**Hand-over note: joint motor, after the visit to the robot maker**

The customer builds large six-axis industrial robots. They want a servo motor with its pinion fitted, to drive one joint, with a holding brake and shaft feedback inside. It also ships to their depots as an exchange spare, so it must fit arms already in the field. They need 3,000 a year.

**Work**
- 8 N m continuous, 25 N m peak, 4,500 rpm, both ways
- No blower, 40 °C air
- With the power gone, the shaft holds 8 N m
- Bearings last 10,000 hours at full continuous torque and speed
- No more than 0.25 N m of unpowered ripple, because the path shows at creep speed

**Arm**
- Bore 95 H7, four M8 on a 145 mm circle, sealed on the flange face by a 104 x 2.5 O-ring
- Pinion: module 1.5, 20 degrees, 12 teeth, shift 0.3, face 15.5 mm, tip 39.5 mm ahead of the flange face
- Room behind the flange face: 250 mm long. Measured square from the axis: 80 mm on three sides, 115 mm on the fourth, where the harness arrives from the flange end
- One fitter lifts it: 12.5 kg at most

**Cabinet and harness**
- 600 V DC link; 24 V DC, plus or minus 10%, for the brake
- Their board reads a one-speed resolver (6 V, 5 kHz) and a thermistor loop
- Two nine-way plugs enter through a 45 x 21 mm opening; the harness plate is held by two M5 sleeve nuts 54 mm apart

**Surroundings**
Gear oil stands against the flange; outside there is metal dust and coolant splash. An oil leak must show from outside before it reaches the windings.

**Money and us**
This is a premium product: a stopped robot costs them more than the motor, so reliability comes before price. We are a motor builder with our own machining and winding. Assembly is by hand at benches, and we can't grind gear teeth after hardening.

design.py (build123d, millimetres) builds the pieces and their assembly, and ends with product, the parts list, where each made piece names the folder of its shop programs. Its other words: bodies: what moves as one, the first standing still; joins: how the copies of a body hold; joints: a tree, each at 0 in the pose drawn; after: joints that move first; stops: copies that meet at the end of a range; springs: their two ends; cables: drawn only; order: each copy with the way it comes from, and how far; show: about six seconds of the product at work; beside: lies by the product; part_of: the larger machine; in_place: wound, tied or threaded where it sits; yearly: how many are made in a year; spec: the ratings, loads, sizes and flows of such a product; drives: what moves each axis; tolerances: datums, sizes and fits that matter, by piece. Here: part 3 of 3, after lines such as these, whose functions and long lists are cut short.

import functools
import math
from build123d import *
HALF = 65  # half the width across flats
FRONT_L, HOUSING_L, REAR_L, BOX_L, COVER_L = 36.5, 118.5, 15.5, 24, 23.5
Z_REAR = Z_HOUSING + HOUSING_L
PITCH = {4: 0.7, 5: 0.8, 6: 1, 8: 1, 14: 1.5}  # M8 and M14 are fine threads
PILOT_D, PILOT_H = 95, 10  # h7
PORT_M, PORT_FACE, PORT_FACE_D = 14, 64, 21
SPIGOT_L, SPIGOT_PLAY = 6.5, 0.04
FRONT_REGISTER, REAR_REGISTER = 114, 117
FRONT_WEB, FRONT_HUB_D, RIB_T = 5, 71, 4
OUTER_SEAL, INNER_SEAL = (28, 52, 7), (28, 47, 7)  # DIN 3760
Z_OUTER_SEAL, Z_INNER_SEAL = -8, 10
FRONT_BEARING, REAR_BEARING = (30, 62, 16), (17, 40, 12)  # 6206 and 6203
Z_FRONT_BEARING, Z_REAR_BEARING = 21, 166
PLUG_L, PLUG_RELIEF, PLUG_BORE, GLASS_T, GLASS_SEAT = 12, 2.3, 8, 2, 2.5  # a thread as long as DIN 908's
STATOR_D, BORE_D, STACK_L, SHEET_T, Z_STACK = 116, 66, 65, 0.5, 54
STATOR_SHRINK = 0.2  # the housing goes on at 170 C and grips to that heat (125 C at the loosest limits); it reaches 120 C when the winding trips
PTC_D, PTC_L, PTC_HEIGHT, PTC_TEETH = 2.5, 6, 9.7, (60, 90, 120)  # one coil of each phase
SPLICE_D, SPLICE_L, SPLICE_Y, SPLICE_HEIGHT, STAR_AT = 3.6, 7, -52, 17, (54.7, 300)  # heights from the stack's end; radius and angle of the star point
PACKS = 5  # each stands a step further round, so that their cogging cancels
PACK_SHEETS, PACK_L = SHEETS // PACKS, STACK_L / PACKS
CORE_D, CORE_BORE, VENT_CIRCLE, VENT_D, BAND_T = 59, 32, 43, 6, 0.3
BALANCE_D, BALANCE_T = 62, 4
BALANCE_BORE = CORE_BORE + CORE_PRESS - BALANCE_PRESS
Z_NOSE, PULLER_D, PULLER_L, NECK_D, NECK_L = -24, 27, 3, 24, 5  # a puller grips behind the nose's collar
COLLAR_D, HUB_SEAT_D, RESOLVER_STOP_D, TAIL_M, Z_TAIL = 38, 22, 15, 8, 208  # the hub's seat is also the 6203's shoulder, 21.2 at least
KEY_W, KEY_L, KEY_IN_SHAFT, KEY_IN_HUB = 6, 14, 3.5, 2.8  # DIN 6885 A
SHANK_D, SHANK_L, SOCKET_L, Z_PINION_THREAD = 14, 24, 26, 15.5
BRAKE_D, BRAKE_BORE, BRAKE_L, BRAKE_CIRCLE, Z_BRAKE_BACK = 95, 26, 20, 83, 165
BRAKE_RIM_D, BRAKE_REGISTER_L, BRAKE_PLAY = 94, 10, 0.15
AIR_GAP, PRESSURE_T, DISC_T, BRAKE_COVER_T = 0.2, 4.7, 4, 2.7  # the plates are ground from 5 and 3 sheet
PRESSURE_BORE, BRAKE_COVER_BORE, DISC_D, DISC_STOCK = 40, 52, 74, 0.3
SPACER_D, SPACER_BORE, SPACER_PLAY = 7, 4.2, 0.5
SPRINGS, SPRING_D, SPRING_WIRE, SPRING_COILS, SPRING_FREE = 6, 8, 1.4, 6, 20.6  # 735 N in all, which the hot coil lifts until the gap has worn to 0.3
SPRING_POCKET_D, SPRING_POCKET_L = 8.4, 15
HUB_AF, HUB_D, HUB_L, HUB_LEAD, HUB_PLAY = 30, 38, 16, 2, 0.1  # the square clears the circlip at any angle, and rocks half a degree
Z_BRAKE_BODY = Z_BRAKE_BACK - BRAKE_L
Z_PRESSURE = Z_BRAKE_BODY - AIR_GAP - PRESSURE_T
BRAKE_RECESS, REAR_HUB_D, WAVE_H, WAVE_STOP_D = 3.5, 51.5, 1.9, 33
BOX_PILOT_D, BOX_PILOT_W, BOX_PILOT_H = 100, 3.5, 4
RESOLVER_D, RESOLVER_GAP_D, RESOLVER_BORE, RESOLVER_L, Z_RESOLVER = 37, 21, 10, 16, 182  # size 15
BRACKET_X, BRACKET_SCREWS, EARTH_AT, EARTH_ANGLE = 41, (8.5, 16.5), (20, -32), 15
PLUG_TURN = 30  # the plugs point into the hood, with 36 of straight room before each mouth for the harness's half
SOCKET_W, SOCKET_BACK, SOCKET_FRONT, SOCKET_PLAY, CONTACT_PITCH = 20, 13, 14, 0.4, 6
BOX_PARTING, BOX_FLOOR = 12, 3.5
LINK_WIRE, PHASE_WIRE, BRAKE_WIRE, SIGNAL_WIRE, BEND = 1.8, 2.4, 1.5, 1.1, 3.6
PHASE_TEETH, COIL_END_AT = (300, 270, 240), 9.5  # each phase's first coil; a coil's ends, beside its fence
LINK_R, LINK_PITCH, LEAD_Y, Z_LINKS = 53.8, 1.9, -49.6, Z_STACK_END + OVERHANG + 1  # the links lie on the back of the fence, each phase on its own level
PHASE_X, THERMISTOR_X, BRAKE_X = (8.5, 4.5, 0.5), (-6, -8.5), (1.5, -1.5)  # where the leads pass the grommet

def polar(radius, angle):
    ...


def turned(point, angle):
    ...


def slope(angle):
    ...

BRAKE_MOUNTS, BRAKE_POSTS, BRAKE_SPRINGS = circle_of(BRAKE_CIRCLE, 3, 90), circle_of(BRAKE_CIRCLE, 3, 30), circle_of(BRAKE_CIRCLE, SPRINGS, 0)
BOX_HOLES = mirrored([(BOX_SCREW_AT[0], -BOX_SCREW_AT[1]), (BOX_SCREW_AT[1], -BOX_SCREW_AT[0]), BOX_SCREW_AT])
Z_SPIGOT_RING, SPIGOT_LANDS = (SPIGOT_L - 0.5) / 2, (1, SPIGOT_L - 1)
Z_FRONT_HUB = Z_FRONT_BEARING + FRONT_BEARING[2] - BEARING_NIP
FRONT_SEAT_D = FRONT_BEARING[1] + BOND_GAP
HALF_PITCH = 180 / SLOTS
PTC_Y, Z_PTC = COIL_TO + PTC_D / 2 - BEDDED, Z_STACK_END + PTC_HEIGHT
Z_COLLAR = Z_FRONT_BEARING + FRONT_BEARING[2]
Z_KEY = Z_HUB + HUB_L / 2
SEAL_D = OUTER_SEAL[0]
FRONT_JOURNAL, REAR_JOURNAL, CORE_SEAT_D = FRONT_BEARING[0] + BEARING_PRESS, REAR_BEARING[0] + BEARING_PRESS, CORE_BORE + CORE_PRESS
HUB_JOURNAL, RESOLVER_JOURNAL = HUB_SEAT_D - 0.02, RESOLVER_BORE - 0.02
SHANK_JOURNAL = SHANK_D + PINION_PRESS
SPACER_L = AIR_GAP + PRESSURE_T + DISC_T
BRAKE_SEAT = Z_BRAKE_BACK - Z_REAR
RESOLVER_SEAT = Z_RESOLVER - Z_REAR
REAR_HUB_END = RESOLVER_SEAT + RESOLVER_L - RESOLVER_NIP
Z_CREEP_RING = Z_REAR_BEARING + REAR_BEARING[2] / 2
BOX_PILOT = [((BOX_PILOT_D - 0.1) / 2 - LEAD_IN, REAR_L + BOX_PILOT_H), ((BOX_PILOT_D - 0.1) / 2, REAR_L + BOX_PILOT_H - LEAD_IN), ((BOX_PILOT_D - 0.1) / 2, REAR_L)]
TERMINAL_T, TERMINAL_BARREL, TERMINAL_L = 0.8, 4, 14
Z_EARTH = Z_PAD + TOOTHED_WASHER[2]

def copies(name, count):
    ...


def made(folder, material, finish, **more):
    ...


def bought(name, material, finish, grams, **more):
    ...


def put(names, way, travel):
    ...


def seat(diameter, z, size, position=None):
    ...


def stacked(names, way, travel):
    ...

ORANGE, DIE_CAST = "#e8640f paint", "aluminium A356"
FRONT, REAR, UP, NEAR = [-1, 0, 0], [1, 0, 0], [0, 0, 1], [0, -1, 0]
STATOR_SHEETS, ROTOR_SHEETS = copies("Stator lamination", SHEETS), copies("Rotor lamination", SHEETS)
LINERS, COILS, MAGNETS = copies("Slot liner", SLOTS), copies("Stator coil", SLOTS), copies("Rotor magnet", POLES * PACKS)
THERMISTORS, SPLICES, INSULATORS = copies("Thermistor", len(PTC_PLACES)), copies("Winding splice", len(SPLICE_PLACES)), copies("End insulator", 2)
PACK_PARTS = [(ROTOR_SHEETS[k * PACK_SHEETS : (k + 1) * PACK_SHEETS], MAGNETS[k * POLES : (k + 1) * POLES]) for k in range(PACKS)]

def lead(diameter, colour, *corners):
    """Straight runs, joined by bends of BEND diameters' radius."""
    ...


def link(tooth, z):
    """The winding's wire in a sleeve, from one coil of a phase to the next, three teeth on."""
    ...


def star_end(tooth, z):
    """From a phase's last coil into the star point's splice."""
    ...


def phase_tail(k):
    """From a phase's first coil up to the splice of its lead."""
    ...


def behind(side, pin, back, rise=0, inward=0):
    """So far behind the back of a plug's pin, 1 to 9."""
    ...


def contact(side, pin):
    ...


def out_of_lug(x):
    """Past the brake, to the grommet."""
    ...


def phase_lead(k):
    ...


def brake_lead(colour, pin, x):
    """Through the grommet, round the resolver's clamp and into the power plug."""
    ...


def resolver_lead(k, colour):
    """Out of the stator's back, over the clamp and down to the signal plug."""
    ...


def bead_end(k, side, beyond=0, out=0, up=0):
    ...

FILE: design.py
def thermistor_lead(pin, x, *corners):
    """Within the resin as far as the lug."""
    end = contact(-1, pin)
    return lead(SIGNAL_WIRE, "blue", *corners, (x, SPLICE_Y, corners[-1][2]), *out_of_lug(x), (x, LEAD_Y, end[2]), behind(-1, pin, 10), end)


def earth_lead():
    start, corner = (Vector(*EARTH_AT, Z_EARTH + TERMINAL_BARREL / 2) + Vector(polar(TERMINAL_L + k, EARTH_ANGLE)) for k in (0, 5))
    return lead(PHASE_WIRE, "#9fc21a", start, corner, behind(1, 3, 7), contact(1, 3))


# Supply, all from the robot's cabinet, where it is fused, through the harness that plugs in under the hood:
#   inverter, 600 V DC link, 6.7 A rated and 21 A peak: power plug pins 1, 4, 7, 1.5 mm2, to the splices of U, V, W, each four coils in series, in star
#   protective earth: power plug pin 3, 1.5 mm2, to the earth screw in the rear shield
#   brake output, 24 V DC 1.25 A: power plug pins 2 (plus) and 5 (minus), 0.5 mm2; the stop button cuts inverter and brake, and the springs hold
#   measuring board, 6 V 5 kHz 50 mA: signal plug pins 4 to 9, 0.25 mm2, to the resolver's excitation, sine and cosine pairs
#   thermal input, 2.5 V: signal plug pins 2 and 3, 0.25 mm2, to the three thermistors in series
CABLES = [
    *[phase_lead(k) for k in range(3)], earth_lead(), brake_lead("red", 2, BRAKE_X[0]), brake_lead("blue", 5, BRAKE_X[1]),
    *[phase_tail(k) for k in range(3)],
    *[link(tooth - 90 * n, Z_LINKS + LINK_PITCH * k) for k, tooth in enumerate(PHASE_TEETH) for n in range(3)],
    *[star_end(tooth - 270, Z_LINKS + LINK_PITCH * k) for k, tooth in enumerate(PHASE_TEETH)],
    *[resolver_lead(k, colour) for k, colour in enumerate(("red", "white", "yellow", "blue", "green", "black"))],
    *[lead(SIGNAL_WIRE, "blue", bead_end(k, 1), bead_end(k, 1, PTC_Y * slope(HALF_PITCH) - PTC_L / 2), bead_end(k + 1, -1)) for k in range(2)],
    thermistor_lead(3, THERMISTOR_X[0], bead_end(2, 1), bead_end(2, 1, 8), (*polar(LINK_R - 2, 240), Z_PTC + 2)),
    thermistor_lead(2, THERMISTOR_X[1], bead_end(0, -1), bead_end(0, -1, 5), bead_end(0, -1, 5, 7, 4.5), *[(*polar(LINK_R + 2.5, a), Z_PTC + 4.5) for a in range(165, 260, 20)]),
]
product = {
    "name": "Robot joint servo motor with pinion",
    "yearly": 3000,
    "part_of": "six-axis industrial robot",
    "pieces": {
        "Front shield": made("front_shield", DIE_CAST, ORANGE),
        "Stator housing": made("stator_housing", "aluminium 6061-T6", ORANGE),
        "Rear shield": made("rear_shield", DIE_CAST, ORANGE),
        "Connection box": made("connection_box", DIE_CAST, ORANGE),
        "Rear cover": made("rear_cover", "aluminium A380", ORANGE),
        "Mouth seal": made("mouth_seal", "rubber NBR", "black rubber"),
        "Box gasket": made("box_gasket", "rubber NBR", "black rubber"),
        "Cover gasket": made("cover_gasket", "rubber NBR", "black rubber"),
        "Sight plug": made("sight_plug", "brass C360", ORANGE, threads=[{"male": True, "d": PORT_M, "pitch": PITCH[PORT_M], "from": [0, 0, -PLUG_RELIEF], "to": [0, 0, -PLUG_L]}]),
        "Lead grommet": made("lead_grommet", "silicone", "grey rubber"),
        "Bearing clamp plate": made("bearing_clamp_plate", "structural steel S355", "zinc steel"),
        "Stator lamination": made("stator_lamination", "electrical steel M400-50A", "grey steel"),
        "Slot liner": made("slot_liner", "PPSU", "beige plastic", flexible=True),
        "End insulator": made("end_insulator", "PPS-GF40", "black plastic"),
        "Shaft": made("shaft", "alloy steel 42CrMo4", "bright steel"),
        "Pinion": made("pinion", "case-hardening steel 16MnCr5", "dark steel"),
        "Rotor lamination": made("rotor_lamination", "electrical steel M400-50A", "grey steel"),
        "Balance plate": made("balance_plate", "aluminium 6061-T6", "aluminium"),
        "Brake body": made("brake_body", "mild steel S235", "zinc steel"),
        "Brake spring": made("brake_spring", "spring steel", "bright steel"),
        "Pressure plate": made("pressure_plate", "mild steel S235", "bright steel"),  # the magnet's armature, left soft to carry the flux
        "Brake spacer": made("brake_spacer", "free-cutting steel 11SMnPb30", "bright steel"),
        "Brake cover plate": made("brake_cover_plate", "steel C45", "bright steel"),
        "Friction disc": made("friction_disc", "bakelite", "brown plastic"),  # phenolic friction compound, dry friction 0.35 or more
        "Brake hub": made("brake_hub", "steel C45", "blackened steel"),
        "Resolver clamp": made("resolver_clamp", "stainless spring steel 301", "bright steel", flexible=True),
        "Plug bracket": made("plug_bracket", "structural steel S355", "zinc steel"),
        "Stator coil": bought("enamelled copper wire 1.06 mm, class 200, 41 turns wound on the tooth", "copper", "copper", 60),
        "Winding splice": bought("crimp splice 1 to 3 mm2 in a class H insulating sleeve, 3.6 x 7", "copper, tinned", "beige plastic", 0.3),
        "Stator potting": bought("epoxy potting resin, mineral-filled, class H, vacuum-cast", "epoxy", "black plastic", 235),
        "Thermistor": bought("PTC thermistor bead DIN 44081, 150 C", "epoxy", "blue plastic", 0.06),
        "Rotor magnet": bought("bread-loaf magnet NdFeB N40UH, 180 C, 20 x 13 x 5", "neodymium", "nickel", 8.7),
        "Magnet band": bought("glass banding tape, resin-impregnated, wound 0.3 thick", "glass fibre", "beige plastic", 7),
        "Brake coil": bought("potted brake coil 24 V DC 30 W, class H, 735 turns of 0.4 mm, for a 13 N m brake", "copper", "copper", 170),
        "Resolver stator": bought("brushless resolver size 15, one speed, 6 V 5 kHz, ratio 0.48", "steel", "bright steel", 70),
        "Resolver rotor": bought("brushless resolver size 15, one speed, 6 V 5 kHz, ratio 0.48", "steel", "grey steel", 24),
        "Front bearing outer ring": bought("ball bearing 6206-2Z C3, 30 x 62 x 16", "bearing steel", "bright steel", 135),
        "Front bearing inner ring": bought("ball bearing 6206-2Z C3, 30 x 62 x 16", "bearing steel", "bright steel", 65),
        "Rear bearing outer ring": {"bought": "BEARING 6203"},  # shielded and greased, 2Z C3
        "Rear bearing inner ring": {"bought": "BEARING 6203"},
        "Wave spring": bought("wave spring washer for bearing 6203, 39.6 x 33.2 x 0.5, free height 3, 70 N", "spring steel", "bright steel", 1.4, flexible=True),
        "Bearing circlip": bought("shaft circlip DIN 471 30 x 1.5, groove 28.6 x 1.6", "spring steel", "blackened spring steel", 3.2),
        "Hub circlip": bought("shaft circlip DIN 471 22 x 1.2, groove 21 x 1.3", "spring steel", "blackened spring steel", 1.5),
        "Hub key": bought("parallel key DIN6885 A 6 x 6 x 14, steel C45", "steel C45", "bright steel", 3.6),
        "Outer lip seal": bought("rotary shaft seal 28 x 52 x 7, closed case, FKM", "rubber FKM", "#a08c88 rubber", 22),
        "Inner lip seal": bought("rotary shaft seal 28 x 47 x 7, type A, FKM", "rubber FKM", "#7a3a30 rubber", 17),
        "Front shield O-ring": {"bought": "ORING 111x2"},
        "Rear shield O-ring": {"bought": "ORING 114x2"},
        "Rear bearing O-ring": {"bought": "ORING 39.5x2"},
        "Flange O-ring": {"bought": "ORING 104x2.5"},
        "Plug sealing ring": bought("flat sealing ring DIN 7603 14 x 20 x 1.5, copper, for M14", "copper, annealed", ORANGE, 2.1),
        "Sight glass": bought("glass disc 10 x 2", "glass", "clear", 0.4),
        "Power plug": bought("keyed panel plug, 9 ways, 600 V 25 A, for motor and brake", "PA6 V0", "white plastic", 14),
        "Signal plug": bought("keyed panel plug, 9 ways, gold contacts, for resolver and thermistors", "PA6 V0", "black plastic", 12),
        "Earth terminal": bought("crimp ring terminal DIN 46234 M4, 1.5-2.5 mm2", "copper, tinned", "tin", 0.7),
        "Lock washer": bought("spring lock washer M6, DIN 7980, square section, 6.1 x 9.9 x 1.6", "spring steel", ORANGE, 0.6),
        "Earth lock washer": bought("spring lock washer M4, DIN 127 B, 4.1 x 7.6 x 0.9", "spring steel", "zinc steel", 0.2),
        "Earth toothed washer": bought("serrated lock washer M4, DIN 6798 A, 4.3 x 8 x 0.5", "spring steel", "zinc steel", 0.1),
        "Gasket stop": bought("small washer ISO 7092 M5, 5.3 x 9 x 1", "steel", "zinc steel", 0.3),
        "Front body screw": {"bought": "ISO4762 M6x40", "finish": ORANGE},
        "Rear body screw with thread lock": {"bought": "ISO4762 M6x20", "finish": ORANGE},
        "Cover screw with thread lock": {"bought": "ISO4762 M5x20", "finish": ORANGE},
        "Box screw with thread lock": {"bought": "ISO4762 M5x12"},
        "Brake mounting screw with thread lock": {"bought": "ISO4762 M5x12"},
        "Pinion screw with thread lock": {"bought": "ISO4762 M5x55"},
        "Clamp plate screw with thread lock": {"bought": "ISO7380 M4x10"},
        "Resolver clamp screw with thread lock": {"bought": "ISO7380 M4x10"},
        "Bracket screw with thread lock": {"bought": "ISO7380 M4x10"},
        "Earth screw": {"bought": "ISO7380 M4x10"},
        "Brake plate screw with thread lock": {"bought": "ISO7380 M4x20"},
        "Gland stud with thread lock": {"bought": "ISO4026 M5x12", "finish": "zinc steel"},
        "Resolver washer": {"bought": "ISO7089 M8"},
        "Resolver nut with thread lock": {"bought": "ISO4032 M8x1"},
        "Heat label": bought("self-adhesive warning label, hot surface, 35 x 61", "PET", "#e6d200 plastic", 0.5),
        "Label liner": bought("release liner of the warning label, 38 x 74", "paper", "white plastic", 0.4),
        "Shock label": bought("self-adhesive warning label, electric shock, 23 x 20", "PET", "#f0c000 plastic", 0.1),
    },
    "bodies": {
        "housing": ["Front shield-1"],
        # the friction disc turns with the rotor, but also floats along its hub within the air gap
        "rotor": ["Shaft-1", "Pinion-1", "Pinion screw with thread lock-1", "Balance plate-1", "Balance plate-2", *ROTOR_SHEETS, *MAGNETS, "Magnet band-1", "Front bearing inner ring-1", "Bearing circlip-1",
                  "Hub key-1", "Brake hub-1", "Hub circlip-1", "Friction disc-1", "Rear bearing inner ring-1", "Resolver rotor-1", "Resolver washer-1", "Resolver nut with thread lock-1"],
        "pressure plate": ["Pressure plate-1"],
    },
    "joins": [
        # bonding varnish between the laminations, and the resin round the winding
        *[[a, b, "glue"] for sheets in (STATOR_SHEETS, *(sheets for sheets, _ in PACK_PARTS)) for a, b in zip(sheets, sheets[1:])],
        [INSULATORS[0], STATOR_SHEETS[0], "glue"], [INSULATORS[1], STATOR_SHEETS[-1], "glue"],
        *[[name, "Stator potting-1", "glue"] for name in (*COILS, *LINERS, *INSULATORS, *THERMISTORS, *SPLICES, "Stator housing-1")],
        *[[sheet, "Stator housing-1", "press"] for sheet in STATOR_SHEETS],
        ["Front bearing outer ring-1", "Front shield-1", "glue"],
        *[[name, "Shaft-1", "press"] for name in (*ROTOR_SHEETS, "Balance plate-1", "Balance plate-2", "Pinion-1", "Front bearing inner ring-1", "Rear bearing inner ring-1")],
        # a magnet is glued to every sheet under it, and the band to every magnet
        *[[name, sheets[PACK_SHEETS // 2], "glue"] for sheets, magnets in PACK_PARTS for name in magnets], ["Magnet band-1", MAGNETS[0], "glue"],
        ["Bearing circlip-1", "Shaft-1", "snap"], ["Hub circlip-1", "Shaft-1", "snap"],
        ["Outer lip seal-1", "Front shield-1", "press"], ["Inner lip seal-1", "Front shield-1", "press"],  # sold 0.3 over their bores, drawn at size
        ["Sight glass-1", "Sight plug-1", "glue"], ["Brake coil-1", "Brake body-1", "glue"], ["Mouth seal-1", "Connection box-1", "glue"],
        ["Cover gasket-1", "Rear cover-1", "glue"], ["Lead grommet-1", "Rear shield-1", "press"],
        ["Power plug-1", "Plug bracket-1", "snap"], ["Signal plug-1", "Plug bracket-2", "snap"], ["Heat label-1", "Label liner-1", "glue"],
    ],
    "joints": [
        # the brake's coil pulls the plate back, and the springs return it
        {"name": "brake release", "type": "slide", "on": "housing", "moves": "pressure plate", "at": [Z_PRESSURE, 0, HALF], "axis": REAR, "range": [0, AIR_GAP]},
        {"name": "shaft", "type": "hinge", "on": "housing", "moves": "rotor", "at": [0, 0, HALF], "axis": REAR, "after": {"brake release": AIR_GAP}},
    ],
    "stops": [{"joint": "brake release", "at": 0, "between": ["Pressure plate-1", "Friction disc-1"]}, {"joint": "brake release", "at": AIR_GAP, "between": ["Pressure plate-1", "Brake body-1"]}],
    "springs": [{"copy": name, "from": ["pressure plate", [Z_BRAKE_BODY - AIR_GAP, x, HALF + y]], "to": ["housing", [Z_BRAKE_BODY + SPRING_POCKET_L, x, HALF + y]]}
                for name, (x, y) in zip(copies("Brake spring", SPRINGS), BRAKE_SPRINGS)],
    "drives": [
        {"joint": "shaft", "by": [STATOR_SHEETS[PACK_SHEETS // 2], MAGNETS[0]], "rated": 8, "peak": 25, "speed": 27000, "brake": True},
    ],
    "cables": CABLES,
    "beside": ["Flange O-ring-1", "Label liner-1", "Heat label-1", "Shock label-1"],

    "order": [
        {"group": "stator", "steps": [
            {"put": STATOR_SHEETS[:1]}, *stacked(STATOR_SHEETS[1:], REAR, 5), put(INSULATORS[0], FRONT, 10), put(INSULATORS[1], REAR, 10), put(LINERS, REAR, 80),
            *[{"put": [name], "in_place": "wound"} for name in COILS], put(THERMISTORS, REAR, 10), put(SPLICES, REAR, 10)]},
        {"group": "wound housing", "steps": [{"put": ["Stator housing-1"]}, put("@stator", REAR, 120), {"put": ["Stator potting-1"], "in_place": "poured"}]},
        *[{"group": f"pack {k + 1}", "steps": [{"put": sheets[:1]}, *stacked(sheets[1:], REAR, 5), put(magnets, REAR, 15)]} for k, (sheets, magnets) in enumerate(PACK_PARTS)],
        {"group": "brake", "steps": [
            {"put": ["Brake body-1"]}, put("Brake coil-1", FRONT, 20), put(copies("Brake spring", SPRINGS), FRONT, 20), put(copies("Brake spacer", 3), FRONT, 10), put("Pressure plate-1", FRONT, 15),
            put("Friction disc-1", FRONT, 10), put("Brake cover plate-1", FRONT, 10), put(copies("Brake plate screw with thread lock", 3), FRONT, 25)]},  # closed on a mandrel that centres the disc
        {"group": "rotor", "steps": [
            # the pinion is pressed into the bare shaft, which stands on the brake hub's shoulder in a tube anvil
            {"put": ["Shaft-1"]}, put("Pinion-1", FRONT, 30), put("Pinion screw with thread lock-1", FRONT, 65),
            # from here on a tube anvil under the shaft's collar keeps the press off the pinion; pins of the press tool enter a pack's vents, and set it a step on from the last
            put("Balance plate-1", REAR, 165), *stacked([f"@pack {k + 1}" for k in range(PACKS)], REAR, 160), put("Balance plate-2", REAR, 95),
            {"put": ["Magnet band-1"], "in_place": "wound"}, put("Hub key-1", UP, 8), put("Brake hub-1", REAR, 90), put("Hub circlip-1", REAR, 70),
            # the brake slides onto its hub by hand and in full view, and only then is the bearing pressed on behind it
            put("@brake", REAR, 85), put(["Rear bearing inner ring-1", "Rear bearing outer ring-1"], REAR, 45)]},
        {"group": "rear end", "steps": [{"put": ["Rear shield-1"]}, put("Rear shield O-ring-1", FRONT, 10), put("Wave spring-1", FRONT, 35), put("Rear bearing O-ring-1", FRONT, 30)]},
        {"group": "sight plug", "steps": [{"put": ["Sight plug-1"]}, put("Sight glass-1", NEAR, 5)]},
        {"group": "cover", "steps": [{"put": ["Rear cover-1"]}, put("Cover gasket-1", FRONT, 5)]},
        {"put": ["Front shield-1"]}, put(["Front bearing inner ring-1", "Front bearing outer ring-1"], REAR, 25), put("Bearing clamp plate-1", REAR, 10), put(copies("Clamp plate screw with thread lock", 4), REAR, 15),
        put("Front shield O-ring-1", REAR, 10), put("@wound housing", REAR, 15), put(copies("Lock washer", 4), FRONT, 15), put(copies("Front body screw", 4), FRONT, 55),
        # the rotor runs in between centres, a blunt one in the pinion's recess; a sleeve through the seals' bores backs the front bearing's inner ring
        put("@rotor", REAR, 200), put("Bearing circlip-1", FRONT, 65),
        # a slip fit, over the leads and over two guide rods in the brake's threads; the brake is released, and centres in its register
        put("@rear end", REAR, 85), put(copies("Rear body screw with thread lock", 4), REAR, 25), put(copies("Brake mounting screw with thread lock", 3), REAR, 35), put("Lead grommet-1", REAR, 45),
        # a thin sleeve over the pinion's teeth and the shaft's nose guards the seals' lips
        put("Inner lip seal-1", FRONT, 60), put("Outer lip seal-1", FRONT, 45), put("Plug sealing ring-1", NEAR, 5), put("@sight plug", NEAR, 15),
        put("Resolver rotor-1", REAR, 30), put("Resolver washer-1", REAR, 15), put("Resolver nut with thread lock-1", REAR, 15), put("Resolver stator-1", REAR, 30),
        # the resolver's stator is turned to the magnets' zero before its clamp is tightened
        put("Resolver clamp-1", REAR, 15), put(copies("Resolver clamp screw with thread lock", 3), REAR, 15),
        put("Box gasket-1", REAR, 45), put(copies("Gasket stop", len(BOX_HOLES)), REAR, 10), put("Connection box-1", REAR, 80), put(copies("Box screw with thread lock", len(BOX_HOLES)), REAR, 45),
        put("Earth toothed washer-1", REAR, 35), put("Earth terminal-1", REAR, 35), put("Earth lock washer-1", REAR, 35), put("Earth screw-1", REAR, 45), put(copies("Plug bracket", 2), REAR, 35), put(copies("Bracket screw with thread lock", 4), REAR, 45),
        *[{"put": [name], "path": [[0, *turned((0, SOCKET_BACK + 1), side * PLUG_TURN)], [35, 0, 0]]} for name, side in (("Power plug-1", 1), ("Signal plug-1", -1))],
        put("@cover", REAR, 20), put(copies("Cover screw with thread lock", 6), REAR, 35),
        put(copies("Gland stud with thread lock", 2), FRONT, 15), put("Mouth seal-1", FRONT, 15),
        put(["Flange O-ring-1", "Label liner-1", "Shock label-1"], UP, 10), put("Heat label-1", UP, 10),
    ],
    "show": [{"move": {"brake release": AIR_GAP}, "seconds": 0.5}, {"move": {"shaft": 720}, "seconds": 2.5}, {"move": {"shaft": 0}, "seconds": 2.5}, {"move": {"brake release": 0}, "seconds": 0.5}],
    "tolerances": {
        "Front shield": {"general": "ISO 2768-mK", "datums": [[0, HALF - 3, FRONT_L], [(FRONT_REGISTER - SPIGOT_PLAY) / 2, 0, FRONT_L + 1]], "features": [
            *[seat(FRONT_REGISTER - SPIGOT_PLAY, FRONT_L + z, "js7") for z in SPIGOT_LANDS], seat(FRONT_SEAT_D, Z_FRONT_BEARING + 8, "JS7", 0.03), seat(PILOT_D, -PILOT_H / 2, "h7", 0.04),
            seat(OUTER_SEAL[1], Z_OUTER_SEAL + 3, "H8", 0.05), seat(INNER_SEAL[1], Z_INNER_SEAL + 3, "H8", 0.05),
            {"at": [FRONT_BEARING[1] / 2 - 2, 0, Z_FRONT_BEARING], "place": 0.03}, {"at": [FRONT_HUB_D / 2 - 2, 0, Z_FRONT_HUB], "place": 0.03}]},
        "Stator housing": {"general": "ISO 2768-mK", "datums": [[0, HALF - 3, 0], [FRONT_REGISTER / 2, 0, SPIGOT_L]], "features": [
            seat(FRONT_REGISTER, SPIGOT_L, "H7"), seat(STATOR_D, HOUSING_L / 2, "JS7", 0.03), seat(REAR_REGISTER, HOUSING_L - SPIGOT_L, "H7", 0.04), {"at": [0, HALF - 3, HOUSING_L], "place": 0.05}]},
        "Rear shield": {"general": "ISO 2768-mK", "datums": [[0, HALF - 3, 0], [(REAR_REGISTER - SPIGOT_PLAY) / 2, 0, -1]], "features": [
            *[seat(REAR_REGISTER - SPIGOT_PLAY, -z, "js7") for z in SPIGOT_LANDS], *[seat(REAR_BEARING[1], Z_CREEP_RING - Z_REAR + z, "H6", 0.03) for z in (-3, 3)],
            seat(BRAKE_D, BRAKE_SEAT - 1.5, "H8", 0.05), seat(RESOLVER_D, RESOLVER_SEAT + 8, "H7", 0.04),
            seat(2 * BOX_PILOT[-1][0], REAR_L + 2, "h9", 0.1), {"at": [RESOLVER_D / 2 - 1, 0, RESOLVER_SEAT], "place": 0.03}, {"at": [REAR_HUB_D / 2 - 3, 0, REAR_HUB_END], "place": 0.03}]},
        "Connection box": {"general": "ISO 2768-mK", "features": [{"at": [BOX_PILOT_D / 2, 0, BOX_FLOOR / 2], "size": "H9"}]},
        "Shaft": {"general": "ISO 2768-fH", "features": [
            seat(FRONT_JOURNAL, Z_FRONT_BEARING + 8, "js5", 0.015), seat(REAR_JOURNAL, Z_REAR_BEARING + 6, "js5", 0.015), {**seat(SEAL_D, 0, "h8", 0.02), "ra": 0.4},
            seat(CORE_SEAT_D, Z_STACK + STACK_L / 2, "js6", 0.02), seat(HUB_JOURNAL, Z_KEY, "js6", 0.02), seat(RESOLVER_JOURNAL, Z_RESOLVER + 8, "js6", 0.015), seat(SHANK_D, Z_NOSE + SHANK_L / 2, "JS5", 0.015),
            {"at": [COLLAR_D / 2 - 2, 0, Z_COLLAR], "place": 0.05}, {"at": [RESOLVER_STOP_D / 2 - 1, 0, Z_RESOLVER], "place": 0.05},
            *[{"at": [side * KEY_W / 2, HUB_SEAT_D / 2 - 2, round(Z_KEY, 2)], "place": 0.02} for side in (1, -1)]]},
        "Pinion": {"general": "ISO 2768-fH", "features": [seat(SHANK_JOURNAL, SHANK_L / 2, "js5", 0.015)]},
        "Stator lamination": {"general": "ISO 2768-fH", "features": [seat(STATOR_D + STATOR_SHRINK, SHEET_T / 2, [-0.045, 0.06]), seat(BORE_D, SHEET_T / 2, "H10", 0.1)]},
        "Rotor lamination": {"general": "ISO 2768-fH", "features": [seat(CORE_BORE, SHEET_T / 2, [-0.035, 0.035])]},
        "Balance plate": {"general": "ISO 2768-mK", "features": [seat(BALANCE_BORE, BALANCE_T / 2, "JS7", 0.05)]},
        "Brake hub": {"general": "ISO 2768-fH", "datums": [[0, -HUB_AF / 2, 0], [HUB_SEAT_D / 2, 0, HUB_L / 2]], "features": [
            seat(HUB_SEAT_D, HUB_L / 2, "H7"), *[{"at": [*polar(HUB_AF / 2, a), HUB_L / 2], "place": 0.015} for a in range(45, 360, 90)],
            *[{"at": [side * KEY_W / 2, HUB_SEAT_D / 2 + 1, HUB_L / 2], "place": 0.015} for side in (1, -1)]]},
        "Brake body": {"general": "ISO 2768-mK", "features": [seat(BRAKE_D - BRAKE_PLAY, BRAKE_L - 2, "js8")]},
        "Pressure plate": {"general": "ISO 2768-mK", "datums": [[DISC_D / 2 - 5, 0, 0]], "features": [{"at": [DISC_D / 2 - 5, 0, PRESSURE_T], "place": 0.02}]},
        "Friction disc": {"general": "ISO 2768-mK", "datums": [[DISC_D / 2 - 5, 0, 0]], "features": [
            {"at": [DISC_D / 2 - 5, 0, DISC_T], "place": 0.02}, *[{"at": [*polar((HUB_AF + HUB_PLAY) / 2, a), DISC_T / 2], "place": 0.02} for a in range(45, 360, 90)]]},
        "Brake spacer": {"general": "ISO 2768-mK", "datums": [[SPACER_D / 2 - 0.7, 0, 0]], "features": [{"at": [SPACER_D / 2 - 0.7, 0, SPACER_L], "place": 0.02}]},
    },
    "spec": {"grams": 10500, "mates": [["Front shield-1", "PCD 145"]], "rpm": 4500, "loads": [{"joint": "shaft", "newton_metres": 25}]},
}
